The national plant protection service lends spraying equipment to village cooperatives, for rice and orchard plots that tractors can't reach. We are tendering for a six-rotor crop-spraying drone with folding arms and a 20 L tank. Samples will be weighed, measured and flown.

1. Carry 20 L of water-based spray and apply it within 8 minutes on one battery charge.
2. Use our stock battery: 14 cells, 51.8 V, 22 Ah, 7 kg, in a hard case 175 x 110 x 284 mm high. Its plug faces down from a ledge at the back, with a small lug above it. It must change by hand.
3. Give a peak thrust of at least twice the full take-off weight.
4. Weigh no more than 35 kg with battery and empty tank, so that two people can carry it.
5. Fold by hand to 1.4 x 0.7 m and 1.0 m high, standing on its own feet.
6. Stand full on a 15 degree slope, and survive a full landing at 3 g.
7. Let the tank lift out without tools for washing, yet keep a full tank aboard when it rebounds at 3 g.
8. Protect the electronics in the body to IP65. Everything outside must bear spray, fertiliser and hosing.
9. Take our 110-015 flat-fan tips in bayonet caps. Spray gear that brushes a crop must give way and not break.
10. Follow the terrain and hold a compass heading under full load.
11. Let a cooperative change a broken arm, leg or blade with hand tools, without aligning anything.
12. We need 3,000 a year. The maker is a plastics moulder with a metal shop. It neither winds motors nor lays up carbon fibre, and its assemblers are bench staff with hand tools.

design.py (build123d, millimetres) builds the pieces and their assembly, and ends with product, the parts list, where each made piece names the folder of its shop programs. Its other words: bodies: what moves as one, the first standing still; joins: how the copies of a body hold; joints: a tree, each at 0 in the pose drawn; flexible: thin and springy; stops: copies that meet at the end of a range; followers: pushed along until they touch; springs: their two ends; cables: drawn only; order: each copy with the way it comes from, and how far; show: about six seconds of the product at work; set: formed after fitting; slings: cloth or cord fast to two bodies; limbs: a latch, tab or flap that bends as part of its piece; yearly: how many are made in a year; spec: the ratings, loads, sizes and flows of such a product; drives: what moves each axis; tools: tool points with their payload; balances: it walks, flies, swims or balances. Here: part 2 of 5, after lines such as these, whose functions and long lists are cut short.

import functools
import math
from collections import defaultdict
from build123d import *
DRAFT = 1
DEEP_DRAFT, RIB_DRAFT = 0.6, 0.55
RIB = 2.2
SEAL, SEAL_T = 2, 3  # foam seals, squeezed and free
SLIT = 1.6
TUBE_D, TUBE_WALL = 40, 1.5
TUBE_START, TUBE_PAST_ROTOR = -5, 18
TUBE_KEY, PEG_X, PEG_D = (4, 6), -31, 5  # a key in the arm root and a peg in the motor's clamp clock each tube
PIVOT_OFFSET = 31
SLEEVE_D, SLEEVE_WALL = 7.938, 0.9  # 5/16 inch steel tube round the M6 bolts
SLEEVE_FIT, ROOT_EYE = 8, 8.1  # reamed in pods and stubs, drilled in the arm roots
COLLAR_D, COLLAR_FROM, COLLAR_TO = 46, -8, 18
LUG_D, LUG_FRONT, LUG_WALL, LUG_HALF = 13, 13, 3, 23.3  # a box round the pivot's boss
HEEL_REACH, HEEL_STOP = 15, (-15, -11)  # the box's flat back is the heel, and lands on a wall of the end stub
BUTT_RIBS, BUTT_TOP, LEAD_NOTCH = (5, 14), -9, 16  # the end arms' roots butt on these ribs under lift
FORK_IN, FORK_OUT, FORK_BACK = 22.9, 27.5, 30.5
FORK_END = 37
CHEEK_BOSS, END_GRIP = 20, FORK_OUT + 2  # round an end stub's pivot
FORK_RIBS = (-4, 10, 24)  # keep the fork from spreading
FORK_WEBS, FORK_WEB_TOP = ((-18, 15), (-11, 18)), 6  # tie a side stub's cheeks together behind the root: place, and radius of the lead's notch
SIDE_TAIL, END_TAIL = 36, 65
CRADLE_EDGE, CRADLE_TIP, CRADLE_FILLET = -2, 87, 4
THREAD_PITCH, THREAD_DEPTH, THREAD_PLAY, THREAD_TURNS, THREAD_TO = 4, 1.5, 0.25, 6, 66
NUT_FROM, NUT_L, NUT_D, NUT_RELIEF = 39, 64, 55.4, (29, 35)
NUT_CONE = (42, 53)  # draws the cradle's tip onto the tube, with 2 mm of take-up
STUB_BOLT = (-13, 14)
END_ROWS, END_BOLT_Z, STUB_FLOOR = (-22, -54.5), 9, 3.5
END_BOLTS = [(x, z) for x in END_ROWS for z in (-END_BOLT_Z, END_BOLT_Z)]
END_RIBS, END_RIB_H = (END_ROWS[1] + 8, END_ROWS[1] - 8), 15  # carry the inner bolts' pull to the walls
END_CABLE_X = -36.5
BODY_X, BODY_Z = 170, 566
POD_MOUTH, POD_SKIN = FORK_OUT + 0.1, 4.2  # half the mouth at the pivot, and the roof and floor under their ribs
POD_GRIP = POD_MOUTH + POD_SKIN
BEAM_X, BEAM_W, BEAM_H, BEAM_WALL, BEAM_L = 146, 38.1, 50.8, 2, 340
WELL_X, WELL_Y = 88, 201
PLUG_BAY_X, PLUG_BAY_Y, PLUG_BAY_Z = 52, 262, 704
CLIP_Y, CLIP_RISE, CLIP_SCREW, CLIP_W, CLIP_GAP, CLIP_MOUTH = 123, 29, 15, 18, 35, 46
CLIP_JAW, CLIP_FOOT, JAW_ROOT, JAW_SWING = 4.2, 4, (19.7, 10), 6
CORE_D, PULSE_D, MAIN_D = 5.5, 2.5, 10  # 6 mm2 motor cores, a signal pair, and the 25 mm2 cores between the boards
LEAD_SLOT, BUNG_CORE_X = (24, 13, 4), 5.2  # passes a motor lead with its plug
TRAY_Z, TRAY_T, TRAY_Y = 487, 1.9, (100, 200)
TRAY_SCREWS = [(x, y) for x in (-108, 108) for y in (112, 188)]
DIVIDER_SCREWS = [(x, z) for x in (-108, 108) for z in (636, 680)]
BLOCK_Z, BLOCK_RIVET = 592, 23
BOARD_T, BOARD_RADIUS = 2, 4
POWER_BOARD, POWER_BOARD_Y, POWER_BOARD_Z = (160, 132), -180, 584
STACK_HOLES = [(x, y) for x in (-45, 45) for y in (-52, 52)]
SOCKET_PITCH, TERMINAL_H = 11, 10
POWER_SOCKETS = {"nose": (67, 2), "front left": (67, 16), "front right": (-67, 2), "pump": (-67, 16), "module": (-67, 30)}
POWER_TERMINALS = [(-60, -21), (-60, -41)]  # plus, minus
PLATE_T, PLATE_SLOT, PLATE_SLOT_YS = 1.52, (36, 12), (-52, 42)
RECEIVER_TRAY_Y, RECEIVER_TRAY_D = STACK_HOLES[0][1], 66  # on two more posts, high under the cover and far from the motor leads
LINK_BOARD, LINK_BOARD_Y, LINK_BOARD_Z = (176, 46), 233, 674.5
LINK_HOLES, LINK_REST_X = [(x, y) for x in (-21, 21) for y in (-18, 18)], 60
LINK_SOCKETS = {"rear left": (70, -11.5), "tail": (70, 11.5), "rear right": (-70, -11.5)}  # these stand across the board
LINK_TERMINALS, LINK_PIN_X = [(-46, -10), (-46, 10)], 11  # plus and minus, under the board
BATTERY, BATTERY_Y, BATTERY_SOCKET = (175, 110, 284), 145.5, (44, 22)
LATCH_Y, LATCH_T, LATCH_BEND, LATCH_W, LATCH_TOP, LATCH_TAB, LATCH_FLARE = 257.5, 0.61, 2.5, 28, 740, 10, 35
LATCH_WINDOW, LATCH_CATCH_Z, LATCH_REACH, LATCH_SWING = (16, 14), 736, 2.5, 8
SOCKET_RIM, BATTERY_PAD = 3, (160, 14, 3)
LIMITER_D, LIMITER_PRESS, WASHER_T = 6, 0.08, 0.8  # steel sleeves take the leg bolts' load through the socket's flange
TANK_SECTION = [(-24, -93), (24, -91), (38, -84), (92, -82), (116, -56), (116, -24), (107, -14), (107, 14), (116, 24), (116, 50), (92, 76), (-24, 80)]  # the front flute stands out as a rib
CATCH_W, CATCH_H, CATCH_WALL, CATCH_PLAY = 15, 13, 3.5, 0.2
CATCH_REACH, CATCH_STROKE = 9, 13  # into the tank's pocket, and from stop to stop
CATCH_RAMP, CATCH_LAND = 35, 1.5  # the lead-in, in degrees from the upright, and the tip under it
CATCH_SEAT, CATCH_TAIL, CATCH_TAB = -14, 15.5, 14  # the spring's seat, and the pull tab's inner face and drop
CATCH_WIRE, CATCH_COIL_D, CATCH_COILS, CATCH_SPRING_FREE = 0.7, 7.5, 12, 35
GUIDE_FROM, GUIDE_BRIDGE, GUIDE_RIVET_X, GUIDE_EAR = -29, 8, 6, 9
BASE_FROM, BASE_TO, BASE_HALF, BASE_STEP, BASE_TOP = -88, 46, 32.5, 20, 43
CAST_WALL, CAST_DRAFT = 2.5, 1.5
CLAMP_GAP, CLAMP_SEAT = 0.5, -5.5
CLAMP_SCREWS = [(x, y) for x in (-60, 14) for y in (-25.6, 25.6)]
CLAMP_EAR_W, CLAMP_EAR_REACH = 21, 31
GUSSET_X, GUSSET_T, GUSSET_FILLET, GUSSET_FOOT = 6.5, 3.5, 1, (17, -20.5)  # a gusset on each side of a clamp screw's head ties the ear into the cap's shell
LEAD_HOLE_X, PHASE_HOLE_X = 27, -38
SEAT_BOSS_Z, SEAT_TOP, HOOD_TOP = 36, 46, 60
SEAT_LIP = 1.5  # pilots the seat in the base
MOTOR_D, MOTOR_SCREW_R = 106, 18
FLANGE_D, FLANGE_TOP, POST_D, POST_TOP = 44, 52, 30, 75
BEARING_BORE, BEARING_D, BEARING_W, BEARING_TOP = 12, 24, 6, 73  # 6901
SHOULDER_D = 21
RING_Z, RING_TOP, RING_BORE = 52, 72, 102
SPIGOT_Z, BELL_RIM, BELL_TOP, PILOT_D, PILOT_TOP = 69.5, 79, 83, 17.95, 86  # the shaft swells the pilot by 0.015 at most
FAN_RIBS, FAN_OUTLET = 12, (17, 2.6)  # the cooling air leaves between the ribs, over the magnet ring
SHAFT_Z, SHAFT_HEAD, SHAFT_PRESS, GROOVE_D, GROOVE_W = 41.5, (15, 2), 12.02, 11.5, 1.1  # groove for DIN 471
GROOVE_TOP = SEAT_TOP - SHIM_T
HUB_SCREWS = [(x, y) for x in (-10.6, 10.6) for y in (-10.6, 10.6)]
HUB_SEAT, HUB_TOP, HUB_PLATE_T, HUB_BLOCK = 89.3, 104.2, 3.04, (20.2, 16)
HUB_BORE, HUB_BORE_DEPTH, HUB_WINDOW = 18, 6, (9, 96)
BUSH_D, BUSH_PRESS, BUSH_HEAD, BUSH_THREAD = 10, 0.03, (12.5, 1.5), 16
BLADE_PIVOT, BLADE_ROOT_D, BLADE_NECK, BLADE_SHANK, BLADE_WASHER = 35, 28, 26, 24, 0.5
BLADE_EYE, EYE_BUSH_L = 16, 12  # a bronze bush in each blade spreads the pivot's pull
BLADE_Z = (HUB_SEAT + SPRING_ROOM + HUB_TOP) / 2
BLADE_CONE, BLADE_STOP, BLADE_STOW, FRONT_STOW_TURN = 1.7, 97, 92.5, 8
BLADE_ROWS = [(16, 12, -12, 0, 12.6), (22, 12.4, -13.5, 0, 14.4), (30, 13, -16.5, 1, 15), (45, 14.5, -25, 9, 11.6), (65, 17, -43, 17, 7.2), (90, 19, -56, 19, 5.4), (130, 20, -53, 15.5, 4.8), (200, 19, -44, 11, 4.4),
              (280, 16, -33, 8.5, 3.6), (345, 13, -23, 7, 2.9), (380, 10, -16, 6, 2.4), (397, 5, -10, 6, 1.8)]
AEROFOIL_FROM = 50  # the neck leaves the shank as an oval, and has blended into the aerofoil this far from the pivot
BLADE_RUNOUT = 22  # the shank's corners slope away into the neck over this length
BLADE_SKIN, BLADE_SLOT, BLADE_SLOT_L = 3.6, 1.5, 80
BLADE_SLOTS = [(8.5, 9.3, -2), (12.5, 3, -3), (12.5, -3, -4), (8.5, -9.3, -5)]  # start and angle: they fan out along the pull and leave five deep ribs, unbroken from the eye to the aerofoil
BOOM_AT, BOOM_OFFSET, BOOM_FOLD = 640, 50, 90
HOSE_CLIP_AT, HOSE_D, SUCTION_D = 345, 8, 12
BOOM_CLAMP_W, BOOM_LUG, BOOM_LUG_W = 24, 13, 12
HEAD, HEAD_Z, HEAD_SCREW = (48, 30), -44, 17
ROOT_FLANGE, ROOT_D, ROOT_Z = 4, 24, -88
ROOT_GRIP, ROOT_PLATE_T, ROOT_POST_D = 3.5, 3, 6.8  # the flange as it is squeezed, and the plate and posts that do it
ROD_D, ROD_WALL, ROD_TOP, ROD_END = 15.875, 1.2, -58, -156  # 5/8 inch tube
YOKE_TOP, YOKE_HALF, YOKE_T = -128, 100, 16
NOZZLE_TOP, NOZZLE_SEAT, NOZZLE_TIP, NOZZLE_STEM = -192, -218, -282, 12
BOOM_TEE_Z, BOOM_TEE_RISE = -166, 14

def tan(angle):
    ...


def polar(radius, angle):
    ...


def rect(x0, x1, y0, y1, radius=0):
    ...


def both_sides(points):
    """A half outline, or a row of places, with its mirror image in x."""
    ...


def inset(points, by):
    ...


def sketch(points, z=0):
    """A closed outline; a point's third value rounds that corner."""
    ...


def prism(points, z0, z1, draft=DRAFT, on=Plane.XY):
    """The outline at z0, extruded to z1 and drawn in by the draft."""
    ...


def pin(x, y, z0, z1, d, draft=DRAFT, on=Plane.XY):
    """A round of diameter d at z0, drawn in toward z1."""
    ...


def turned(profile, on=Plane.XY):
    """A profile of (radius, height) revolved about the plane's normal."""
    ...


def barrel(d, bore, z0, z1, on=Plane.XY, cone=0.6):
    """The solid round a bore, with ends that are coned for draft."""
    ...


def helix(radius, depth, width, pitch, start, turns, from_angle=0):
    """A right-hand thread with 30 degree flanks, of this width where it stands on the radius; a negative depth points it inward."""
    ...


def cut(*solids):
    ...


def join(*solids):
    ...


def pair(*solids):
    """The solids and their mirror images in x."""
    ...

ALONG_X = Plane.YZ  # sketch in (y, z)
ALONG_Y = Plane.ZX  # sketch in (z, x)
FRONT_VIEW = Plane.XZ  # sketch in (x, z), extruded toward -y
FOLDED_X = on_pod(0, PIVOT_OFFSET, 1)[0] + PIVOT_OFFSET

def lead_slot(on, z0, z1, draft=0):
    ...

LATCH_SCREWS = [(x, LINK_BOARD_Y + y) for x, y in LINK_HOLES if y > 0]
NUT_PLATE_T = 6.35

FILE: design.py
BUNG_L, BUNG_SQUEEZE = 13, 0.4


def make_lead_bung():
    # Seals a lead slot and grips the lead
    # It is slit from one end at assembly to go over the cores, but drawn whole
    long, wide, radius = LEAD_SLOT
    slot = rect(-long / 2, long / 2, -wide / 2, wide / 2, radius)
    with BuildPart() as bung:
        join(prism(inset(slot, -1.5), 0, 2, 3), prism(inset(slot, -BUNG_SQUEEZE), 0, 2 - BUNG_L, 0), prism(inset(slot, -BUNG_SQUEEZE), 2 - BUNG_L, -BUNG_L, 25))
        cut(pin(0, 0, 2, -BUNG_L, PULSE_D, 0), *pair(pin(BUNG_CORE_X, 0, 2, -BUNG_L, CORE_D, 0)))
    return bung.part


def socket_outline(by=0):
    x, y = (size / 2 for size in BATTERY_SOCKET)
    return inset(rect(-x, x, -y, y, 3), -by)


def make_socket_seal():
    # Between the battery socket's rim and the rear cover
    with BuildPart() as seal:
        add(prism(socket_outline(SOCKET_RIM), 0, SEAL_T, 0))
        cut(prism(socket_outline(), 0, SEAL_T, 0))
    return seal.part


BLOCK_FLANGE = 3.75
BLOCK_H = BEAM_X - BEAM_W / 2 - TANK_SECTION[6][0] - 0.4


BLOCK_ROWS = [(0, 17, 22, 6), (BLOCK_H - 11, 16.6, 21.6, 6), (BLOCK_H, 11.5, 4.5, 4)]  # height, half length, half width, corner radius


def block_nose(wall=0):
    """Ramps above and below lead the tank in, and the short round tip lets it tilt without wedging."""
    rows = [(z - wall * (z > 0) * (1 if y < 10 else 0.4), x - wall, max(y - wall * (1 if y > 10 else 0.3), 2), max(r - wall, 1.5)) for z, x, y, r in BLOCK_ROWS]
    return Solid.make_loft([sketch(rect(-x, x, -y, y, r), z) for z, x, y, r in rows], True)


def make_tank_block():
    # Stands on a beam's inner face and runs in the tank's side flute, z pointing at the tank
    with BuildPart() as block:
        join(prism(rect(-BLOCK_RIVET - 8, BLOCK_RIVET + 8, -24, 24, 4), 0, BLOCK_FLANGE), block_nose())
        cut(block_nose(2.8), *(pin(x, 0, 0, BLOCK_FLANGE, 4.2, -DRAFT) for x in (-BLOCK_RIVET, BLOCK_RIVET)))
    return block.part


FLUTE_X = TANK_SECTION[6][0]
CATCH_TIP, CATCH_Z = FLUTE_X - CATCH_REACH - BEAM_X, -CATCH_PLAY - CATCH_H
CATCH_FLOOR, CATCH_CHANNEL = CATCH_Z + CATCH_WALL, CATCH_W / 2 - CATCH_WALL
GUIDE_FLOOR, GUIDE_LUG, GUIDE_STOP = CATCH_Z - CATCH_PLAY, CATCH_TAIL - CATCH_WALL, CATCH_TAIL - GUIDE_BRIDGE
GUIDE_Z, GUIDE_HALF = GUIDE_FLOOR - CATCH_WALL, CATCH_W / 2 + CATCH_PLAY
CATCH_SPRING_L, CATCH_SPRING_Z = GUIDE_LUG - CATCH_SEAT, CATCH_FLOOR + CATCH_COIL_D / 2


def make_tank_catch():
    # A channel that slides under a beam with its spring inside. The tank's sole pushes it back by the ramp, and it shoots into the tank's pocket
    half, top, end = CATCH_W / 2, -CATCH_PLAY, CATCH_TAIL + CATCH_WALL
    channel = prism(rect(CATCH_TIP - 1, CATCH_TAIL, -CATCH_CHANNEL, CATCH_CHANNEL), CATCH_Z, top, -RIB_DRAFT)
    floor = prism(rect(CATCH_TIP - 2, GUIDE_STOP - CATCH_STROKE, -half, half), CATCH_Z, CATCH_FLOOR, RIB_DRAFT)
    seat = prism(rect(CATCH_SEAT - RIB, CATCH_SEAT, -half, half), CATCH_FLOOR, top, RIB_DRAFT)
    with BuildPart() as catch:
        join(prism(rect(CATCH_TIP, end, -half, half, 1), CATCH_Z, top, RIB_DRAFT), prism(rect(CATCH_TAIL, end, -half, half, 1), CATCH_Z, CATCH_Z - CATCH_TAB))
        split(bisect_by=Plane((CATCH_TIP, 0, CATCH_Z + CATCH_LAND), z_dir=(-1, 0, tan(CATCH_RAMP))), keep=Keep.BOTTOM)
        cut(channel - floor - seat)
    return catch.part


def guide_channel(reach=1):
    """The catch's track, open below between a bridge at each end."""
    x0, x1 = GUIDE_FROM - reach, CATCH_TAIL + reach
    bridges = [prism(rect(*ends, -CATCH_W, CATCH_W), GUIDE_Z, GUIDE_FLOOR, RIB_DRAFT) for ends in ((x0 - 1, GUIDE_FROM + GUIDE_BRIDGE), (GUIDE_STOP, x1 + 1))]
    return prism(rect(x0, x1, -GUIDE_HALF, GUIDE_HALF), GUIDE_Z, 0, -RIB_DRAFT) - bridges

def make_catch_guide():
    # Riveted under a beam, which roofs the track. Its lug stands in the catch's window: it seats the spring and stops the catch both ways
    side, ear, lug = GUIDE_HALF + CATCH_WALL, BLOCK_RIVET + GUIDE_EAR, CATCH_CHANNEL - 2 * CATCH_PLAY
    with BuildPart() as guide:
        add(prism(inset(rect(GUIDE_FROM, CATCH_TAIL, -side, side), GUIDE_FLOOR * tan(RIB_DRAFT)), 0, GUIDE_Z, RIB_DRAFT))
        add(prism(rect(GUIDE_RIVET_X - GUIDE_EAR, GUIDE_RIVET_X + GUIDE_EAR, -ear, ear, 4), 0, -BLOCK_FLANGE))
        fillet([e for e in guide.edges(Select.NEW).group_by(Axis.Z)[0] if abs(e.center().Y) < BLOCK_RIVET], 2)
        cut(guide_channel(), *(pin(GUIDE_RIVET_X, y, 0, -BLOCK_FLANGE, 4.2, -DRAFT) for y in (-BLOCK_RIVET, BLOCK_RIVET)))
        join(prism(rect(GUIDE_LUG, CATCH_TAIL, -lug, lug), GUIDE_FLOOR, -1, RIB_DRAFT), prism(rect(GUIDE_STOP, GUIDE_LUG + 1, -1.5, 1.5), GUIDE_Z, CATCH_FLOOR, RIB_DRAFT))
    return guide.part


def make_catch_spring():
    with BuildPart() as spring:
        with BuildSketch():
            Circle(CATCH_COIL_D / 2)
            Circle(CATCH_COIL_D / 2 - CATCH_WIRE, mode=Mode.SUBTRACT)
        extrude(amount=CATCH_SPRING_L)
    return spring.part


CLIP_CENTRE = (FOLDED_X - BODY_X, CLIP_RISE)


def make_arm_clip():
    """x stands out from the frame's wall, y rises to the folded tube, z lies along it. The nylon jaws spring 2.5 mm each and hold 45 N when moist, 85 N when dry."""
    (cx, cy), foot = CLIP_CENTRE, CLIP_FOOT + CLIP_SCREW * tan(DEEP_DRAFT)
    neck = [(0, -12), (8, -12), (cx - 20, cy - 5), (cx - 19, cy + 10), (8, 12), (0, 12)]
    lips = [[(cx + 6, cy + s * 16), (cx + 24, cy + s * (CLIP_MOUTH / 2 - 2)), (cx + 23, cy + s * (CLIP_MOUTH / 2 + 3.2), 1.5), (cx + 10, cy + s * 21.5)] for s in (-1, 1)]
    mouth = [(cx + x, cy + s * y / 2) for s in (-1, 1) for x, y in ((0, CLIP_GAP), (11, CLIP_GAP), (25, CLIP_MOUTH))[::-s]]
    with BuildPart() as clip:
        for way in (1, -1):
            end = way * CLIP_W / 2
            join(prism(neck, 0, end), pin(cx, cy, 0, end, TUBE_D + 2 * CLIP_JAW), *(prism(lip, 0, end) for lip in lips))
            add(prism(rect(-1, foot, -12, 12), 0, way * 30, DEEP_DRAFT) & prism(rect(-12.5, 12.5, -CLIP_SCREW - 6, CLIP_SCREW + 6, 5), 0, foot, 0, ALONG_X))
        for way in (1, -1):
            ring = pin(cx, cy, 0, way * CLIP_W, TUBE_D + 2 * CLIP_JAW - 0.6)
            cut(prism(inset(neck, 3.2), way * CLIP_W / 2, way * 1.4).cut(ring, *(prism(rect(*rib, -20, 30), 0, way * CLIP_W) for rib in ((0, foot + 0.1), (19.5, 22)))))
            cut(pin(cx, cy, 0, way * CLIP_W, TUBE_D, -DEEP_DRAFT), prism(mouth, 0, way * CLIP_W, -DEEP_DRAFT))
        cut(*(pin(0, z, 0, foot, 4.5, 0, ALONG_X) for z in (-CLIP_SCREW, CLIP_SCREW)))
    return clip.part


TRAY_HALF, TRAY_FLANGE, TRAY_BEND = WELL_X + 1, 118, 2
TRAY_SLOTS, TRAY_SLOT = [(x, y) for x in (-50, 0, 50) for y in (-28, 0, 28)], (36, 9)


def make_battery_tray():
    """Origin under the middle of its floor."""
    t, r, top, half = TRAY_T, TRAY_BEND, BODY_Z - TRAY_Z + TRAY_T, (TRAY_Y[1] - TRAY_Y[0]) / 2
    side = [(TRAY_HALF + t, 0, r + t), (TRAY_HALF + t, top - t, r), (TRAY_FLANGE, top - t), (TRAY_FLANGE, top), (TRAY_HALF, top, r + t), (TRAY_HALF, t, r)]
    with BuildPart() as tray:
        add(prism(both_sides(side), -half, half, 0, FRONT_VIEW))
        with BuildSketch():
            with Locations(*TRAY_SLOTS):
                SlotOverall(*TRAY_SLOT)
            with Locations(*((x, y - sum(TRAY_Y) / 2) for x, y in TRAY_SCREWS)):
                Circle(4.5 / 2)
        extrude(amount=top, mode=Mode.SUBTRACT)
    return tray.part


DIVIDER_Z = 658
DIVIDER = rect(-118, 118, -32, 32, 5)
DIVIDER_SLOTS = [(x, y) for x in (-56, 0, 56) for y in (-13, 13)]


def make_divider():
    with BuildPart() as divider:
        add(prism(DIVIDER, 0, TRAY_T, 0))
        with BuildSketch():
            with Locations(*DIVIDER_SLOTS):
                SlotOverall(*TRAY_SLOT)
            with Locations(*((x, z - DIVIDER_Z) for x, z in DIVIDER_SCREWS)):
                Circle(4.5 / 2)
        extrude(amount=TRAY_T, mode=Mode.SUBTRACT)
    return divider.part


LATCH_FOOT = (LATCH_SCREWS[0][1] - 4, 26)  # its front edge, and half its width
LATCH_ROOT_Z, LATCH_TAPER = PLUG_BAY_Z + LATCH_T + LATCH_BEND, (PLUG_BAY_Z + 5, PLUG_BAY_Z + 17)


def make_battery_latch():
    # A spring leaf whose window snaps over the lug on the battery's nose once the plug is home; a thumb presses its tab back
    t, r, (front, half) = LATCH_T, LATCH_BEND, LATCH_FOOT
    c, s = polar(1, LATCH_FLARE)
    tip = (LATCH_Y + LATCH_TAB * s, LATCH_TOP + LATCH_TAB * c)
    side = [(front, PLUG_BAY_Z), (LATCH_Y + t, PLUG_BAY_Z, r + t), (LATCH_Y + t, LATCH_TOP - t * tan(LATCH_FLARE / 2), r), (tip[0] + t * c, tip[1] - t * s), tip, (LATCH_Y, LATCH_TOP, r + t), (LATCH_Y, PLUG_BAY_Z + t, r), (front, PLUG_BAY_Z + t)]
    face = both_sides([(half, PLUG_BAY_Z - 1), (half, LATCH_TAPER[0]), (LATCH_W / 2, LATCH_TAPER[1]), (LATCH_W / 2, LATCH_TOP + LATCH_TAB)])
    with BuildPart() as latch:
        add(prism(side, -half, half, 0, ALONG_X) & prism(face, -front + 1, -tip[0] - 1, 0, FRONT_VIEW))
        cut(prism(rect(-LATCH_WINDOW[0] / 2, LATCH_WINDOW[0] / 2, LATCH_CATCH_Z - LATCH_WINDOW[1], LATCH_CATCH_Z, 1), 1 - LATCH_Y, -LATCH_Y - 2, 0, FRONT_VIEW))
        cut(*(pin(x, y, PLUG_BAY_Z, PLUG_BAY_Z + t, 3.4, 0) for x, y in LATCH_SCREWS))
    return latch.part


STACK_PLATE = rect(-52, 52, -58, 58, 6)
TRAY_POSTS = [(x, 0) for x, y in STACK_HOLES if y == RECEIVER_TRAY_Y]


def make_plate(slots=()):
    with BuildPart() as plate:
        add(prism(STACK_PLATE, 0, PLATE_T, 0))
        with Locations(*STACK_HOLES):
            Hole(3.4 / 2)
        for y in slots:
            with BuildSketch():
                with Locations((0, y)):
                    SlotOverall(*PLATE_SLOT)
            extrude(amount=PLATE_T, mode=Mode.SUBTRACT)
    return plate.part


def make_controller_plate():
    return make_plate()


def make_upper_plate():
    return make_plate(PLATE_SLOT_YS)


def make_receiver_tray():
    with BuildPart() as tray:
        with BuildSketch():
            Circle(RECEIVER_TRAY_D / 2)
            SlotCenterToCenter(2 * TRAY_POSTS[1][0], 14)
            with Locations(*TRAY_POSTS):
                Circle(3.4 / 2, mode=Mode.SUBTRACT)
        extrude(amount=PLATE_T)
    return tray.part


def make_board(size, holes, pins):
    with BuildPart() as board:
        with BuildSketch():
            RectangleRounded(*size, BOARD_RADIUS)
        extrude(amount=BOARD_T)
        cut(*(pin(x, y, 0, BOARD_T, 3.2, 0) for x, y in holes), *(pin(x, y, 0, BOARD_T, d, 0) for x, y, d in pins))
    return board.part


SOCKET_PIN, TERMINAL_PIN = 6, 9


def make_power_board():
    pins = [(x + s * SOCKET_PITCH / 2, y, SOCKET_PIN) for x, y in POWER_SOCKETS.values() for s in (-1, 1)]
    return make_board(POWER_BOARD, STACK_HOLES, pins + [(x, y, TERMINAL_PIN) for x, y in POWER_TERMINALS])


def make_link_board():
    pins = [(x, y + s * SOCKET_PITCH / 2, SOCKET_PIN) for x, y in LINK_SOCKETS.values() for s in (-1, 1)]
    return make_board(LINK_BOARD, LINK_HOLES, pins + [(x, y, TERMINAL_PIN) for x, y in LINK_TERMINALS + both_sides([(LINK_PIN_X, 0)])])


# ---------------------------------------------------------------- arms


def make_tube(reach, upright):
    """upright: the plane whose normal is vertical when the arm is open."""
    with BuildPart() as tube:
        with BuildSketch(Plane.YZ.offset(TUBE_START)):
            Circle(TUBE_D / 2)
            Circle(TUBE_D / 2 - TUBE_WALL, mode=Mode.SUBTRACT)
        extrude(amount=reach + TUBE_PAST_ROTOR - TUBE_START)
        cut(prism(rect(TUBE_START, TUBE_START + TUBE_KEY[1], 0, TUBE_D), -TUBE_KEY[0] / 2, TUBE_KEY[0] / 2, 0))
        cut(Pos(reach + PEG_X, 0) * pin(0, 0, -TUBE_D, TUBE_D, PEG_D + 0.1, 0, upright))
    return tube.part


NUT_PLANE = ALONG_X.offset(NUT_FROM)
THREAD_BASE = THREAD_PITCH / 2 + THREAD_DEPTH * tan(30) - THREAD_PLAY


def half_thread(from_angle):
    """Root and stub each carry one half of the lock nut's thread."""
    return [NUT_PLANE.location * helix(COLLAR_D / 2, THREAD_DEPTH, THREAD_BASE, THREAD_PITCH, THREAD_PITCH * (k + 0.75), 200 / 360, from_angle) for k in range(THREAD_TURNS)]


ROOT_EDGE, ROOT_HOLE = CRADLE_EDGE + 0.2, 26  # root and cradle meet edge to edge under load


def root_socket():
    """The tube's seat, and the side that is left open for the stub's cradle."""
    r, flare = TUBE_D / 2 + 0.05, (THREAD_TO - COLLAR_TO) * tan(DEEP_DRAFT)
    seat = [(0, TUBE_START), (r, TUBE_START), (r, COLLAR_TO - 0.5), (r + flare, THREAD_TO - 0.6), (r + flare + 0.6, THREAD_TO), (0, THREAD_TO)]
    return [turned(seat, ALONG_X), prism([(COLLAR_TO, -30), (THREAD_TO + 1, -30), (THREAD_TO + 1, ROOT_EDGE + flare), (COLLAR_TO, ROOT_EDGE)], -30, 30, 0)]


def root_lug(way):
    """One half of the pivot's lug, cored out to its walls, a boss and three spokes. Its upper face rubs on the stub's cheek."""
    top = PIVOT_OFFSET + HEEL_REACH
    plan = [(COLLAR_FROM - 1, 4), (LUG_FRONT, 4), (LUG_FRONT, PIVOT_OFFSET + 8, 8), (1, top, 5), (COLLAR_FROM - 1, top)]
    bay = inset([(COLLAR_FROM, 7), (LUG_FRONT, 7), *plan[2:4], (COLLAR_FROM, top, LUG_WALL + 1)], LUG_WALL + 0.4)
    spokes = [rect(0, LUG_FRONT, PIVOT_OFFSET - LUG_WALL / 2, PIVOT_OFFSET + LUG_WALL / 2), rect(1, 1 + LUG_WALL, 0, PIVOT_OFFSET), rect(COLLAR_FROM, 0, PIVOT_OFFSET - 4, PIVOT_OFFSET + 4)]
    with BuildPart() as lug:
        add(prism(plan, 0, way * LUG_HALF, DEEP_DRAFT))
        cut(prism(bay, way * LUG_HALF, way * LUG_WALL / 2, DEEP_DRAFT).cut(pin(0, PIVOT_OFFSET, 0, way * 30, LUG_D + 0.5, DEEP_DRAFT), *(prism(spoke, 0, way * 30, DEEP_DRAFT) for spoke in spokes)))
        cut(prism(rect(-20, 20, 0, PIVOT_OFFSET - 11), way * (LUG_HALF - 1.8), way * 30, -30), prism(rect(-20, COLLAR_FROM, 0, top + 1), 0, way * 30, 0))
    return lug.part


def make_arm_root(drilled=True):
    with BuildPart() as root:
        join(pin(0, 0, COLLAR_FROM, THREAD_TO, COLLAR_D, 0, ALONG_X), *half_thread(-100), root_lug(1), root_lug(-1))
        cut(*root_socket(), pin(0, 0, COLLAR_FROM, TUBE_START, ROOT_HOLE, 0, ALONG_X))
        add(prism(rect(TUBE_D / 2 - 2, TUBE_D / 2 + 1, 0.03 - TUBE_KEY[0] / 2, TUBE_KEY[0] / 2 - 0.03), TUBE_START - 0.5, TUBE_START + TUBE_KEY[1] - 0.5, DEEP_DRAFT, ALONG_X))  # key
        cut(*(pin(0, PIVOT_OFFSET, 0, way * (LUG_HALF + 1), *((ROOT_EYE, 0) if drilled else (ROOT_EYE - 0.9, -0.5))) for way in (1, -1)))
    return root.part


NUT_BORE, NUT_NECK = COLLAR_D + 2 * THREAD_PLAY, TUBE_D + 0.4


def cone_at(radius):
    """Where along the arm the locked nut's cone has this radius."""
    start, end = NUT_CONE
    return NUT_FROM + start + (end - start) * (NUT_BORE - 2 * radius) / (NUT_BORE - NUT_NECK)


@functools.cache
def stub_body(tail, half=FORK_OUT):
    """The fork and the threaded cradle, before they are hollowed."""
    side = [(-tail, CRADLE_EDGE), (0.5 - tail, -FORK_BACK), (FORK_END - 0.5, -FORK_BACK), (FORK_END, CRADLE_EDGE), (FORK_END - 1, 4), (7, 42, 10), (-7, 42, 10), (1 - tail, 8)]
    section = [(-FORK_BACK, -half, 12), (50, -half), (50, half), (-FORK_BACK, half, 12)]
    haunch = [(0, FORK_END - 0.7), (FORK_OUT - 0.2, FORK_END - 0.7), (COLLAR_D / 2, FORK_END + 0.5, CRADLE_FILLET)]
    cradle = turned([*haunch, (COLLAR_D / 2, cone_at(COLLAR_D / 2)), (21.8, cone_at(21.8)), (TUBE_D / 2, CRADLE_TIP), (0, CRADLE_TIP)], ALONG_X)
    with BuildPart() as body:
        add(prism(side, -half, half, 0) & prism(section, -tail - 1, FORK_END + 1, 0, ALONG_X))
        add(cradle.fuse(*half_thread(80)) - prism(rect(0, 90, CRADLE_EDGE, 30), -30, 30, 0))
    return body.part


def stub_room(tail):
    deep, flare = STUB_FLOOR - FORK_BACK, 77 * tan(DEEP_DRAFT)
    section = [(deep, -FORK_IN, 8), (50, -FORK_IN - flare), (50, FORK_IN + flare), (deep, FORK_IN, 8)]
    side = [(-tail - 1, -40), (FORK_END - 4.5, -40), (FORK_END - 4, CRADLE_EDGE), (FORK_END + 2, CRADLE_EDGE), (FORK_END + 2, 50), (-tail - 1, 50)]
    rib = lambda x, top: prism(rect(-30, 30, x - 1.5, x + 1.5), deep - 1, top, DRAFT, ALONG_Y)
    notch = lambda x, r: prism([(-r, 0.5 - r, r - 2), (10, -r), (10, r), (-r, r - 0.5, r - 2)], x - 2, x + 2, 0, ALONG_X)
    ribs = [rib(x, -10) - pin(0, 0, x - 2, x + 2, COLLAR_D + 2.4, 0, ALONG_X) for x in FORK_RIBS]
    if tail == SIDE_TAIL:
        ribs[:1] = [rib(x, FORK_WEB_TOP) - notch(x, r) for x, r in FORK_WEBS]
    return [(prism(section, -tail - 1, FORK_END + 2, 0, ALONG_X) & prism(side, -30, 30, 0)).cut(*ribs), pin(0, 0, 28, CRADLE_TIP, TUBE_D + 0.1, 0, ALONG_X)]


def stub_taper(way):
    """The side stub is a wedge from end to end, like the pod's mouth, and seats in it without play."""
    return prism([(x, way * z) for x, z in ((-120, POD_MOUTH - 120 * tan(DEEP_DRAFT)), (120, POD_MOUTH + 120 * tan(DEEP_DRAFT)), (120, 80), (-120, 80))], -90, 90, 0, FRONT_VIEW)


def make_side_stub(reamed=True):
    with BuildPart() as stub:
        add(stub_body(SIDE_TAIL, POD_MOUTH + 0.6))
        cut(*stub_room(SIDE_TAIL), stub_taper(1), stub_taper(-1))
        if reamed:
            cut(*(pin(x, y, -30, 30, SLEEVE_FIT, 0) for x, y in ((0, PIVOT_OFFSET), STUB_BOLT)))
    return stub.part


def stub_rib(z0, z1, x0, x1, top):
    """A rib that stands on the end stub's floor."""
    return prism(rect(z0, z1, x0, x1), STUB_FLOOR - FORK_BACK - 1, top, DEEP_DRAFT, ALONG_Y) & stub_body(END_TAIL)


def make_end_stub(reamed=True):
    wide, floor, (back, front) = FORK_IN + 2, STUB_FLOOR - FORK_BACK, HEEL_STOP
    notch = prism([(BUTT_TOP, -LEAD_NOTCH / 2, 6), (50, -LEAD_NOTCH / 2 - 1), (50, LEAD_NOTCH / 2 + 1), (BUTT_TOP, LEAD_NOTCH / 2, 6)], back - 1, front + 1, 0, ALONG_X)
    with BuildPart() as stub:
        add(stub_body(END_TAIL))
        cut(*stub_room(END_TAIL))
        join(*(pin(0, PIVOT_OFFSET, way * FORK_OUT, way * END_GRIP, CHEEK_BOSS, 10) for way in (1, -1)))
        # the root's heel stops on this wall, and the motor lead passes through its notch
        add(stub_rib(-wide, wide, back - 0.5, front, PIVOT_OFFSET + COLLAR_FROM) - notch)
        join(*(stub_rib(s * z - 1.5, s * z + 1.5, back + 1, COLLAR_FROM + 0.06, BUTT_TOP - 2) for z in BUTT_RIBS for s in (1, -1)))
        add(stub_rib(-1.8, 1.8, back - 14, back + 1, BUTT_TOP) & prism([(back + 1, floor - 1), (back + 1, BUTT_TOP), (back - 1, BUTT_TOP), (back - 13.5, floor + 2), (back - 13.5, floor - 1)], -3, 3, 0))  # gusset
        join(*(stub_rib(-wide, wide, x - 1.4, x + 1.4, floor + END_RIB_H) for x in END_RIBS))
        cut(*(pin(z, x, -FORK_BACK, floor + 0.5, LIMITER_D, 0, ALONG_Y) for x, z in END_BOLTS), lead_slot(Plane((END_CABLE_X, 0, 0), (0, 0, 1), (0, 1, 0)), -FORK_BACK, floor + 0.5, -DRAFT))
        if reamed:
            cut(pin(0, PIVOT_OFFSET, -30, 30, SLEEVE_FIT, 0))
    return stub.part


NUT_BAR = rect(-END_BOLT_Z - 8, END_BOLT_Z + 8, -6, 6, 2)


def make_nut_bar(hole=4):
    # Takes a row of an end stub's M4 bolts and spreads their pull over the tunnel's roof
    with BuildPart() as bar:
        add(prism(NUT_BAR, 0, NUT_PLATE_T, 0))
        if hole:
            cut(*pair(pin(END_BOLT_Z, 0, 0, NUT_PLATE_T, hole, 0)))
    return bar.part


def make_sleeve(length):
    with BuildPart() as sleeve:
        with BuildSketch():
            Circle(SLEEVE_D / 2)
            Circle(SLEEVE_D / 2 - SLEEVE_WALL, mode=Mode.SUBTRACT)
        extrude(amount=length / 2, both=True)
    return sleeve.part


def make_pod_sleeve():
    # Dowels the stub to the pod's roof and floor, which take the arm's bending in their own planes; it is 0.2 short, so its bolt draws them onto the stub
    return make_sleeve(2 * POD_GRIP - 0.2)


def make_end_sleeve():
    # It is 1.5 short, so the bolt's disc springs press the cheeks onto the root
    return make_sleeve(2 * END_GRIP - 1.5)


BUSH_TOP = HUB_TOP + HUB_PLATE_T


def make_blade_bush():
    # The blade's pivot: pressed into the hub from below, it runs on through the plate, and its screw is tightened on steel
    r, press, head, neck = BUSH_D / 2, (BUSH_D + BUSH_PRESS) / 2, BUSH_HEAD[0] / 2, BELL_TOP + BUSH_HEAD[1]
    with BuildPart() as bush:
        with BuildSketch(Plane.XZ):
            Polygon((0, BELL_TOP), (head, BELL_TOP), (head, neck), (press, neck), (press, HUB_SEAT - 0.5), (r - 0.02, HUB_SEAT), (r - 0.02, BUSH_TOP - 0.4), (r - 0.42, BUSH_TOP), (0, BUSH_TOP), align=None)
        revolve(axis=Axis.Z)
        cut(pin(0, 0, BUSH_TOP, BUSH_TOP - BUSH_THREAD, 6, 0), pin(0, 0, BUSH_TOP, BELL_TOP, 5, 0))  # M6
    return bush.part


NUT_GROOVE = THREAD_BASE + 2 * THREAD_PLAY / math.cos(math.radians(30)) - 2 * THREAD_PLAY * tan(30)


def nut_bore():
    r = NUT_NECK / 2
    return turned([(0, 0), (NUT_BORE / 2 + 1.7, 0), (NUT_BORE / 2, 1), (NUT_BORE / 2, NUT_CONE[0]), (r, NUT_CONE[1]), (r, NUT_L - 0.6), (r + 0.6, NUT_L), (0, NUT_L)])


def make_lock_nut(threaded=True):
    with BuildPart() as nut:
        add(turned([(0, 0), (NUT_D / 2, 0), (NUT_D / 2 - 0.6, 43, 6), (23.5, 55, 6), (23.3, NUT_L, 1), (0, NUT_L)]))
        with PolarLocations(0, 12):
            add(prism(rect(NUT_D / 2 - 2, NUT_D / 2 + 0.9, -2.2, 2.2), 0, 40))
        cut(nut_bore())
        if threaded:  # thread and relief are turned after moulding
            cut(pin(0, 0, *NUT_RELIEF, NUT_BORE + 2 * THREAD_DEPTH + 0.2, 0))
            for k in range(-2, THREAD_TURNS + 1):
                cut(helix(NUT_BORE / 2, THREAD_DEPTH, NUT_GROOVE, THREAD_PITCH, THREAD_PITCH * (k + 0.75), 1))
    return nut.part


def clamp_ring(bore, wall, width, ear, ear_width):
    """The solid blank for a slit ring about z with two ears toward +y, drafted both ways."""
    for way in (1, -1):
        join(pin(0, 0, 0, way * width / 2, bore + 2 * wall), prism(rect(-SLIT / 2 - 4.2, SLIT / 2 + 4.2, bore / 2, ear + 4.5, 1), 0, way * ear_width / 2))


def ring_slit(width, reach):
    return [prism(rect(-SLIT / 2, SLIT / 2, 0, reach), 0, way * width, -DEEP_DRAFT) for way in (1, -1)]


def ear_holes(ear, clear, pilot, reach=8):
    return [pin(ear, 0, 0, reach, clear, 0, ALONG_X), pin(ear, 0, 0, -reach, pilot, 0, ALONG_X)]


HOSE_CLIP_EAR, HOSE_CLIP_W, HOSE_CLIP_BITE, HOSE_EYE = 26, 10, 8.8, (-25, 9)


def make_hose_clip():
    """z lies along the arm, y points down; the eye is on the side that stays in the mouth of the arm clip."""
    with BuildPart() as clip:
        clamp_ring(TUBE_D, 2, HOSE_CLIP_W, HOSE_CLIP_EAR, HOSE_CLIP_W)
        for way in (1, -1):
            join(pin(*HOSE_EYE, 0, way * HOSE_CLIP_W / 2, HOSE_D + 5), prism(rect(-11, -3, 19.5, HOSE_CLIP_EAR + 3, 1), 0, way * 2.8))
        cut(pin(0, 0, -HOSE_CLIP_W, HOSE_CLIP_W, TUBE_D, 0), *ring_slit(HOSE_CLIP_W, 40), *(pin(*HOSE_EYE, 0, way * HOSE_CLIP_W, HOSE_D + 0.4, -DRAFT) for way in (1, -1)))
        cut(*ear_holes(HOSE_CLIP_EAR, 3.2, 2.3, HOSE_CLIP_BITE))
    return clip.part


# ---------------------------------------------------------------- spray boom

BOOM_CLAMP_EAR = 29


def make_boom_clamp():
    """z lies along the arm, y points up, x out to the boom's pivot."""
    lug = [(18, -BOOM_LUG), (BOOM_OFFSET + BOOM_LUG, -BOOM_LUG, BOOM_LUG), (BOOM_OFFSET + BOOM_LUG, BOOM_LUG, 1), (18, BOOM_LUG)]
    with BuildPart() as clamp:
        clamp_ring(TUBE_D, 3.4, BOOM_CLAMP_W, BOOM_CLAMP_EAR, 12)
        for way in (1, -1):
            add(prism(lug, 0, way * BOOM_LUG_W / 2))
            cut(prism(inset(lug, 2.8), way * BOOM_LUG_W / 2, way * 1.6).cut(pin(0, 0, 0, way * 8, TUBE_D + 6.8), pin(BOOM_OFFSET, 0, 0, way * 8, 12)))
        cut(pin(0, 0, -BOOM_CLAMP_W, BOOM_CLAMP_W, TUBE_D, 0), *ring_slit(BOOM_CLAMP_W, 40), *ear_holes(BOOM_CLAMP_EAR, 4.5, 4.5))
        cut(*(pin(BOOM_OFFSET, 0, 0, way * 8, 5.2, -0.5) for way in (1, -1)))
    return clamp.part


BOOM_WASHER = 1
HEAD_CHEEK = BOOM_LUG_W / 2 + BOOM_WASHER


def head_room():
    with BuildPart() as room:
        add(prism(inset(rect(-HEAD[0] / 2, HEAD[0] / 2, -HEAD[1] / 2, HEAD[1] / 2, 7), 2.6), HEAD_Z, -BOOM_LUG - 3))
        cut(*pair(pin(HEAD_SCREW, 0, -BOOM_LUG, HEAD_Z, 7.4, DEEP_DRAFT), prism(rect(HEAD_SCREW, HEAD[0] / 2, -3.5, 3.5), -BOOM_LUG, HEAD_Z, DEEP_DRAFT)))
    return room.part


def make_boom_head():
    """Origin on the boom's pivot."""
    cheek = [(-11, -BOOM_LUG - 1), (11, -BOOM_LUG - 1), (10, 10, 9), (-10, 10, 9)]
    with BuildPart() as head:
        add(prism(rect(-HEAD[0] / 2, HEAD[0] / 2, -HEAD[1] / 2, HEAD[1] / 2, 7), HEAD_Z, -BOOM_LUG - 0.05))
        join(*pair(prism(cheek, HEAD_CHEEK, HEAD_CHEEK + 4, 0, ALONG_X) & prism(rect(HEAD_CHEEK - 0.1, 20, -20, 20), -BOOM_LUG - 1, 12, DEEP_DRAFT)))
        cut(head_room(), pin(0, 0, -20, 20, 5.2, 0, ALONG_X), *pair(pin(HEAD_SCREW, 0, HEAD_Z, -BOOM_LUG - 4, 2.9, DEEP_DRAFT)))
    return head.part


ROOT_BOLT_Z = ROOT_Z + 10


def root_bolt_hole(reach=ROOT_D):
    return pin(0, ROOT_BOLT_Z, -reach, reach, 3.2, 0, ALONG_X)


def make_boom_root():
    """A silicone root that yields when the boom strikes something."""
    with BuildPart() as root:
        add(prism(rect(-HEAD[0] / 2, HEAD[0] / 2, -HEAD[1] / 2, HEAD[1] / 2, 7), HEAD_Z, HEAD_Z - ROOT_FLANGE, 3))
        add(pin(0, 0, HEAD_Z - ROOT_FLANGE, ROOT_Z, ROOT_D))
        cut(root_bolt_hole(), pin(0, 0, ROOT_Z, ROD_TOP, ROD_D - 0.6, 0), pin(0, 0, ROD_TOP, HEAD_Z, 12), *pair(pin(HEAD_SCREW, 0, HEAD_Z, HEAD_Z - ROOT_FLANGE, ROOT_POST_D, 0)))
    return root.part


ROOT_PLATE_Z = HEAD_Z - ROOT_GRIP

def make_root_plate():
    """Presses the whole of the root's flange against the head; its two posts stop the screws."""
    with BuildPart() as plate:
        add(prism(rect(-HEAD[0] / 2, HEAD[0] / 2, -HEAD[1] / 2, HEAD[1] / 2, 7), ROOT_PLATE_Z, ROOT_PLATE_Z - ROOT_PLATE_T))
        join(*pair(pin(HEAD_SCREW, 0, ROOT_PLATE_Z, HEAD_Z, ROOT_POST_D)))
        cut(pin(0, 0, ROOT_PLATE_Z, ROOT_PLATE_Z - ROOT_PLATE_T, ROOT_D + 0.2, -5), *pair(pin(HEAD_SCREW, 0, ROOT_PLATE_Z - ROOT_PLATE_T, HEAD_Z, 3.7, -DEEP_DRAFT)))
    return plate.part


ROD_SCREW_Z = YOKE_TOP - 8


def make_boom_rod():
    with BuildPart() as rod:
        with BuildSketch(Plane.XY.offset(ROD_END)):
            Circle(ROD_D / 2)
            Circle(ROD_D / 2 - ROD_WALL, mode=Mode.SUBTRACT)
        extrude(amount=ROD_TOP - ROD_END)
        cut(pin(0, ROD_SCREW_Z, 0, ROD_D, 2.3, 0, FRONT_VIEW), root_bolt_hole())
    return rod.part


def yoke_bores(reach=0):
    return [pin(0, 0, ROD_END, YOKE_TOP + reach, ROD_D + 0.1, 0), pin(0, 0, ROD_END - 2.5, ROD_END - 20 - reach, 13.5, 0), *pair(pin(YOKE_HALF, 0, NOZZLE_SEAT - reach, NOZZLE_TOP, NOZZLE_STEM + 0.2, 0))]


def make_yoke():
    limb = [(6, -154), (56, -166, 30), (YOKE_HALF - 3, -197.5), (YOKE_HALF - 3, -215.5), (50, -183, 20), (6, -171)]
    bays = ([(11.4, -158.3), (52, -168), (48, -179.5), (11.4, -169.6)], [(55, -169.6), (90.4, -195.6), (90.4, -207.8), (51, -181)])
    seats = [barrel(ROD_D + 6, ROD_D, ROD_END - 18, YOKE_TOP), barrel(NOZZLE_STEM + 6, NOZZLE_STEM + 4, NOZZLE_SEAT, NOZZLE_TOP, Plane((YOKE_HALF, 0, 0)), 0.2)]
    with BuildPart() as yoke:
        join(seats[0], *pair(seats[1]))
        for way in (1, -1):
            join(*pair(prism(limb, 0, way * YOKE_T / 2, 2, FRONT_VIEW)))
            cut(*pair(*(prism(bay, way * YOKE_T / 2, way * 1.4, 2, FRONT_VIEW) for bay in bays)))
        add(pin(0, BOOM_TEE_Z, -7, -ROD_D / 2 - 5, 8, DRAFT, FRONT_VIEW))
        cut(*yoke_bores(), pin(0, ROD_SCREW_Z, 0, ROD_D, 3.2, -DRAFT, FRONT_VIEW), pin(0, BOOM_TEE_Z, -ROD_D, -4, 2.4, DEEP_DRAFT, FRONT_VIEW))
    return yoke.part


# ---------------------------------------------------------------- propulsion unit

BASE_PLAN = rect(BASE_FROM, BASE_TO, -BASE_HALF, BASE_HALF, 7)
SADDLE_PLAN = rect(BASE_FROM + 1, BASE_TO - 1, -25.5, 25.5, 3)


def base_room():
    with BuildPart() as room:
        add(prism(inset(BASE_PLAN, CAST_WALL), BASE_TOP, BASE_STEP + 3.5, CAST_DRAFT))
        add(prism(inset(SADDLE_PLAN, CAST_WALL + 0.5), BASE_STEP + 3.5, 13, CAST_DRAFT))
        cut(pin(0, 0, BASE_FROM, BASE_TO, TUBE_D + 2 * CAST_WALL, 0, ALONG_X), *(prism(rect(x - 5, x + 5, *sorted((0.82 * y, 2 * y)), 4), SEAT_BOSS_Z, 5, -CAST_DRAFT) for x, y in CLAMP_SCREWS))
    return room.part


def base_holes():
    return [lead_slot(Plane((LEAD_HOLE_X, 0, 0), (0, 1, 0), (0, 0, 1)), 10, BASE_STEP + 4, -2), *(pin(x, y, CLAMP_GAP, SEAT_BOSS_Z, 4.5, -0.8) for x, y in CLAMP_SCREWS)]


def make_motor_base():
    with BuildPart() as base:
        add(prism(BASE_PLAN, BASE_TOP, BASE_STEP, CAST_DRAFT))
        add(prism(SADDLE_PLAN, BASE_STEP, CLAMP_GAP, CAST_DRAFT))
        join(*(pin(x, y, BASE_STEP, CLAMP_GAP, 9.6, DRAFT) for x, y in CLAMP_SCREWS))
        join(*(prism(rect(x - 1.4, x + 1.4, -30.5, 30.5), BASE_STEP, 4, CAST_DRAFT) for x in range(-47, 2, 8)))  # cooling fins
        cut(base_room(), pin(0, 0, BASE_FROM - 1, BASE_TO + 1, TUBE_D, 0, ALONG_X))
        cut(*base_holes())
    return base.part


CAP_RIBS = (-76, -40, -22, -4, 32)


def ear_gusset():
    """Runs from the tips of a pair of ears down to the shell; it is drafted along the pull and filleted at its root."""
    half, (foot_y, foot_z) = GUSSET_T / 2, GUSSET_FOOT
    side = both_sides([(CLAMP_EAR_REACH - 1.5, CLAMP_SEAT), (CLAMP_EAR_REACH - 2, CLAMP_SEAT - GUSSET_T), (foot_y, foot_z)])
    section = both_sides([(GUSSET_T, -CLAMP_GAP), (GUSSET_T, CLAMP_SEAT), (half, CLAMP_SEAT, GUSSET_FILLET), (half - (CLAMP_SEAT - foot_z) * tan(CAST_DRAFT), foot_z)])
    return prism(section, -CLAMP_EAR_REACH, CLAMP_EAR_REACH, 0, FRONT_VIEW) & prism(side, -GUSSET_T, GUSSET_T, 0, ALONG_X)


def make_clamp_cap():
    outer = TUBE_D + 2 * CAST_WALL
    with BuildPart() as cap:
        join(barrel(outer, TUBE_D, BASE_FROM + 1.5, BASE_TO - 1.5, ALONG_X), *(barrel(outer + 3, outer - 1, x - 1, x + 1, ALONG_X, 0.2) for x in CAP_RIBS))
        cut(prism(rect(BASE_FROM, BASE_TO, -30, 30), -CLAMP_GAP, 30, 0))
        for x in sorted({x for x, _ in CLAMP_SCREWS}):
            add(prism(rect(x - CLAMP_EAR_W / 2, x + CLAMP_EAR_W / 2, -CLAMP_EAR_REACH, CLAMP_EAR_REACH, 1.5), -CLAMP_GAP, CLAMP_SEAT, CAST_DRAFT))
            join(*(Pos(x + side * GUSSET_X, 0) * ear_gusset() for side in (1, -1)))
        # lip, keel and cross ribs
        add(prism(rect(BASE_FROM + 3, BASE_TO - 3, -25, 25, 1), -CLAMP_GAP, -CLAMP_GAP - CAST_WALL, CAST_DRAFT))
        join(*(prism(rect(-52, 6, y - 1.5, y + 1.5), -16, -33, CAST_DRAFT) for y in (-6, 6)), *(prism(rect(x - 1.5, x + 1.5, -24, 24), -CLAMP_GAP, -16, CAST_DRAFT) for x in CAP_RIBS))
        cut(pin(0, 0, BASE_FROM, BASE_TO, TUBE_D, 0, ALONG_X), *(pin(x, y, CLAMP_SEAT, 0, 4.5, -2) for x, y in CLAMP_SCREWS))
        # the peg that enters the tube, and the shoulder at the tube's end
        join(pin(PEG_X, 0, -TUBE_D / 2 - 0.5, 3.5 - TUBE_D / 2, PEG_D, CAST_DRAFT), prism(rect(TUBE_PAST_ROTOR, TUBE_PAST_ROTOR + 2.5, -7, 7), -TUBE_D / 2 - 0.5, 4 - TUBE_D / 2, CAST_DRAFT))
    return cap.part


MOTOR_SCREWS = [polar(MOTOR_SCREW_R, 45 + 90 * k) for k in range(4)]
HOOD_PLAN = rect(BASE_FROM + 1, -MOTOR_D / 2 - 3, -20, 20, 5)


def make_motor_seat(tapped=True):
    """Closes the base, and carries the motor."""
    with BuildPart() as seat:
        join(prism(BASE_PLAN, BASE_TOP, SEAT_TOP, 3), pin(0, 0, BASE_TOP, RING_Z - 1.2, MOTOR_D - 1, CAST_DRAFT), prism(HOOD_PLAN, SEAT_TOP, HOOD_TOP, 3))
        cut(pin(0, 0, RING_Z, SEAT_TOP, MOTOR_D - 6.5, 3), prism(inset(HOOD_PLAN, CAST_WALL - 0.2), BASE_TOP, HOOD_TOP - CAST_WALL, 3))
        join(*(prism(rect(BASE_FROM + 6, -MOTOR_D / 2 - 8, y - 1, y + 1), HOOD_TOP - 1, HOOD_TOP + 2.5, 3) for y in (-12, -4, 4, 12)))
        add(turned([(FLANGE_D / 2 + 0.1, SEAT_TOP), (FLANGE_D / 2 + 2.2, SEAT_TOP), (FLANGE_D / 2 + 2, SEAT_TOP + 2), (FLANGE_D / 2 + 0.4, SEAT_TOP + 2)]))  # pilot
        join(*(pin(x, y, BASE_TOP, SEAT_BOSS_Z, 8, CAST_DRAFT) for x, y in CLAMP_SCREWS))
        lip = prism(inset(BASE_PLAN, CAST_WALL + 0.1), BASE_TOP, BASE_TOP - SEAT_LIP, 10)
        add(lip.cut(prism(inset(BASE_PLAN, CAST_WALL + 2.3), BASE_TOP, BASE_TOP - SEAT_LIP, -3), prism(rect(BASE_FROM, BASE_FROM + 10, -20, 20), BASE_TOP, BASE_TOP - SEAT_LIP, -3)))
        vent = prism(rect(39, 48, -2.2, 2.2, 2), BASE_TOP, SEAT_TOP, -3)
        cut(*(vent.rotate(Axis.Z, side * 90 + a) for side in (1, -1) for a in range(-30, 31, 10)))
        cut(pin(0, 0, BASE_TOP, SEAT_TOP, SHOULDER_D, -3), pin(PHASE_HOLE_X, 0, BASE_TOP, SEAT_TOP, PHASE_HOLE, 0), *(pin(x, y, BASE_TOP, SEAT_TOP, 3.4, -3) for x, y in MOTOR_SCREWS))
        cut(pin(PHASE_HOLE_X, 0, SEAT_TOP - PHASE_T, BASE_TOP, PHASE_OD + 2, -20))
        cut(*(pin(x, y, SEAT_BOSS_Z, SEAT_TOP, 4, 0) if tapped else pin(x, y, SEAT_BOSS_Z, SEAT_TOP, 3, 2) for x, y in CLAMP_SCREWS))  # M4
    return seat.part


def make_bearing_post():
    r, bore, edge = POST_D / 2, BEARING_D / 2, 0.5
    with BuildPart() as post:
        with BuildSketch(Plane.XZ):
            Polygon((bore + edge, SEAT_TOP), (FLANGE_D / 2, SEAT_TOP), (FLANGE_D / 2, FLANGE_TOP), (r, FLANGE_TOP), (r, POST_TOP - edge), (r - edge, POST_TOP), (SHOULDER_D / 2, POST_TOP),
                    (SHOULDER_D / 2, BEARING_TOP), (bore, BEARING_TOP), (bore, SEAT_TOP + edge), align=None)
        revolve(axis=Axis.Z)
        cut(*(pin(x, y, SEAT_TOP, FLANGE_TOP, 3, 0) for x, y in MOTOR_SCREWS))  # M3
    return post.part


SPACER_L, SPACER_D = BEARING_TOP - SEAT_TOP - 2 * BEARING_W, BEARING_D - 0.2


def make_bearing_spacer():
    with BuildPart() as spacer:
        with BuildSketch():
            Circle(SPACER_D / 2)
            Circle(SHOULDER_D / 2, mode=Mode.SUBTRACT)
        extrude(amount=SPACER_L)
    return spacer.part


def make_shaft():
    r, press, head, top = BEARING_BORE / 2, SHAFT_PRESS / 2, SHAFT_HEAD[0] / 2, PILOT_TOP + SHAFT_HEAD[1]
    with BuildPart() as shaft:
        with BuildSketch(Plane.XZ):
            Polygon((0, SHAFT_Z), (r - 0.5, SHAFT_Z), (r, SHAFT_Z + 0.5), (r, GROOVE_TOP - GROOVE_W), (GROOVE_D / 2, GROOVE_TOP - GROOVE_W), (GROOVE_D / 2, GROOVE_TOP), (r, GROOVE_TOP),
                    (r, BEARING_TOP + 0.5), (press, BEARING_TOP + 1), (press, PILOT_TOP), (head, PILOT_TOP), (head, top), (0, top), align=None)
        revolve(axis=Axis.Z)
    return shaft.part


BELL_SPIGOT = RING_BORE - 0.04
GATE_FLAT = 0.3  # where the gate is trimmed


def bell_inside(stock):
    """From the top of the bore to the spigot's inner edge."""
    r, bore = MOTOR_D / 2, BEARING_BORE / 2
    return [(bore - 2 * stock, PILOT_TOP), (bore - 1.2 * stock, BEARING_TOP - stock), (7.7, BEARING_TOP - stock), (9, BELL_TOP - 3.5, 1), (22, BELL_TOP - 3), (r - 5, BELL_RIM - 2.6, 1.5), (r - 4.4, SPIGOT_Z)]


def bell_room(stock):
    return turned([(0, PILOT_TOP), *bell_inside(stock), (0, SPIGOT_Z)])


def fan_outlets(reach=MOTOR_D / 2 + 1):
    wide, high = FAN_OUTLET
    outlet = prism(rect(MOTOR_D / 2 - 7, reach, -wide / 2, wide / 2), SPIGOT_Z - 1, RING_TOP + high, 3)
    return [outlet.rotate(Axis.Z, 360 * (k + 0.5) / FAN_RIBS) for k in range(FAN_RIBS)]


def make_bell(stock=0):
    """With stock, the casting: fuller at the spigot, the nose and the propeller's seat and pilot, and with cored holes."""
    r, spigot, pilot = MOTOR_D / 2, BELL_SPIGOT / 2, PILOT_D / 2
    seat = [(21.5, BELL_TOP + stock), (pilot + stock, BELL_TOP + stock), (pilot + 0.8 * stock, PILOT_TOP)] if stock else [(pilot, BELL_TOP), (pilot, PILOT_TOP - 0.4), (pilot - 0.4, PILOT_TOP)]
    with BuildPart() as bell:
        add(turned([*bell_inside(stock), (spigot + stock * 0.7, SPIGOT_Z), (spigot + stock, RING_TOP - stock), (r - 0.1 * stock, RING_TOP - stock), (r, RING_TOP + 0.01),
                    (r - 0.12, BELL_RIM - 0.4, 2), (22, BELL_TOP), *seat]))
        cut(prism(rect(r - GATE_FLAT, r + 5, -10, 10), RING_TOP - 0.5, BELL_TOP, -DRAFT), *fan_outlets())
        join(*(pin(x, y, BELL_TOP - 1, POST_TOP + 1, 8.4, 3) for x, y in HUB_SCREWS))
        with PolarLocations(0, FAN_RIBS):
            add(prism([(23, BELL_TOP - 2), (r - 4, BELL_RIM - 1.5), (r - 4, RING_TOP + 0.5), (23, BELL_TOP - 6)], -2, 2, 0, FRONT_VIEW) & prism(rect(20, r, -1.3, 1.3), BELL_TOP, RING_TOP, CAST_DRAFT))  # fan ribs
        cut(*(pin(x, y, BELL_TOP + stock, POST_TOP, 3, 1.5) if stock else pin(x, y, BELL_TOP, POST_TOP, 4, 0) for x, y in HUB_SCREWS))  # M4
    return bell.part


HUB_HALF, HUB_W, HUB_STOCK = BLADE_PIVOT + 13, 28, 0.5
HUB_SHOULDER = HUB_BLOCK[0] + 0.3
HUB_PLATE = both_sides([(HUB_BLOCK[0], -HUB_BLOCK[1], 10), (HUB_HALF, -HUB_W / 2, 12), (HUB_HALF, HUB_W / 2, 12), (HUB_BLOCK[0], HUB_BLOCK[1], 10)])
HUB_PLATE_HOLES = [(0, 0, 12), *both_sides([(BLADE_PIVOT, 0, BUSH_D + 0.1)]), *((x, y, 4.5) for x, y in HUB_SCREWS)]


def make_hub(machined=True):
    low = BELL_TOP - HUB_STOCK
    with BuildPart() as hub:
        add(prism(rect(-HUB_HALF, HUB_HALF, -HUB_W / 2, HUB_W / 2, 12.5), low, HUB_SEAT + HUB_STOCK, CAST_DRAFT))
        add(prism(rect(-HUB_SHOULDER, HUB_SHOULDER, -HUB_BLOCK[1], HUB_BLOCK[1], 3), low, HUB_TOP + HUB_STOCK, DRAFT))
        cut(pin(0, 0, low, HUB_TOP + HUB_STOCK, HUB_BORE - 0.7, -DRAFT), *(pin(x, y, low, HUB_TOP + HUB_STOCK, 4.4, -DRAFT) for x, y in HUB_SCREWS))
        cut(*pair(prism(rect(12.2, HUB_SHOULDER - 2.9, -6, 6, 1.5), HUB_TOP + HUB_STOCK, BELL_TOP + 3, CAST_DRAFT), pin(BLADE_PIVOT, 0, HUB_SEAT + HUB_STOCK, low, BUSH_D - 1, 2)))
        if machined:  # mounting face, top, blade seats, pilot bore, the bushes' seats and the window
            plan = rect(-60, 60, -20, 20)
            cut(prism(plan, low, BELL_TOP, 0), prism(plan, HUB_TOP, HUB_TOP + 1, 0), *pair(prism(rect(HUB_SHOULDER, 60, -20, 20), HUB_SEAT, HUB_TOP, 0)))
            cut(pin(0, 0, low, BELL_TOP + HUB_BORE_DEPTH, HUB_BORE, 0), pin(0, HUB_WINDOW[1], -20, 20, HUB_WINDOW[0], 0, FRONT_VIEW))
            cut(*pair(pin(BLADE_PIVOT, 0, low, HUB_TOP, BUSH_D, 0), pin(BLADE_PIVOT, 0, low, BELL_TOP + BUSH_HEAD[1], BUSH_HEAD[0] + 0.5, 0)))
    return hub.part


def make_hub_plate():
    with BuildPart() as plate:
        add(prism(HUB_PLATE, 0, HUB_PLATE_T, 0))
        for x, y, d in HUB_PLATE_HOLES:
            with Locations((x, y)):
                Hole(d / 2)
    return plate.part


def aerofoil(row, hand):
    """Points on the upper and the lower face, each from the leading to the trailing edge."""
    x, lead, trail, pitch, thick = row
    oval = min(max((AEROFOIL_FROM - x) / (AEROFOIL_FROM - BLADE_SHANK), 0), 1)
    faces = []
    for way in (1, -1):
        points = []
        for u in (0, 0.04, 0.15, 0.35, 0.6, 0.85, 1):
            y = lead + (trail - lead) * u
            camber = (lead - trail) * 0.12 * u * (1 - u) * min(pitch / 6, 1)
            half = 0.45 + (thick / 2 - 0.45) * math.sqrt(u) * (oval * 2 * math.sqrt(1 - u) + (1 - oval) * 2.6 * (1 - u))
            points.append(Vector(x, hand * y, y * tan(pitch) + camber + way * half + max(x - BLADE_SHANK, 0) * tan(BLADE_CONE)))
        faces.append(points)
    return faces


def blade_spline(points):
    return Edge.make_spline(points, parameters=[0, 0.08, 0.2, 0.38, 0.6, 0.84, 1])


def blade_root(reamed=True):
    """The eye is a solid ring round its bush, and the shank is as deep as the eye."""
    half = HUB_TOP - BLADE_WASHER - BLADE_Z
    with BuildPart() as root:
        for way in (1, -1):
            shank = prism(rect(0, BLADE_SHANK + BLADE_RUNOUT, -BLADE_NECK / 2, BLADE_NECK / 2), 0, way * half)
            join(pin(0, 0, 0, way * half, BLADE_ROOT_D), shank.split(Plane((BLADE_SHANK, 0, way * half), z_dir=(half - 1, 0, way * BLADE_RUNOUT)), Keep.BOTTOM))
            cut(pin(0, 0, 0, way * half, *((BLADE_EYE, 0) if reamed else (BLADE_EYE - 0.3, -0.5))))
    return root.part


def blade_wing(hand):
    """hand is 1 for a rotor that turns anticlockwise, seen from above."""
    sections = []
    for row in BLADE_ROWS:
        upper, lower = aerofoil(row, hand)
        sections.append(Wire([blade_spline(upper), Edge.make_line(upper[-1], lower[-1]), blade_spline(lower).reversed(), Edge.make_line(lower[0], upper[0])]))
    return Solid.make_loft(sections)


def make_blade(hand, reamed):
    wing = blade_wing(hand)
    with BuildPart() as blade:
        join(wing, blade_root(reamed))
        under_skin = Pos(0, 0, -BLADE_SKIN) * blade.part
        for x, y, angle in BLADE_SLOTS:
            slot = prism(rect(0, BLADE_SLOT_L, -BLADE_SLOT / 2 - 0.1, BLADE_SLOT / 2 + 0.1, 0.8), -9, 9, DEEP_DRAFT)
            cut(Pos(x, hand * y) * Rot(0, 0, hand * angle) * slot & under_skin)
    return blade.part
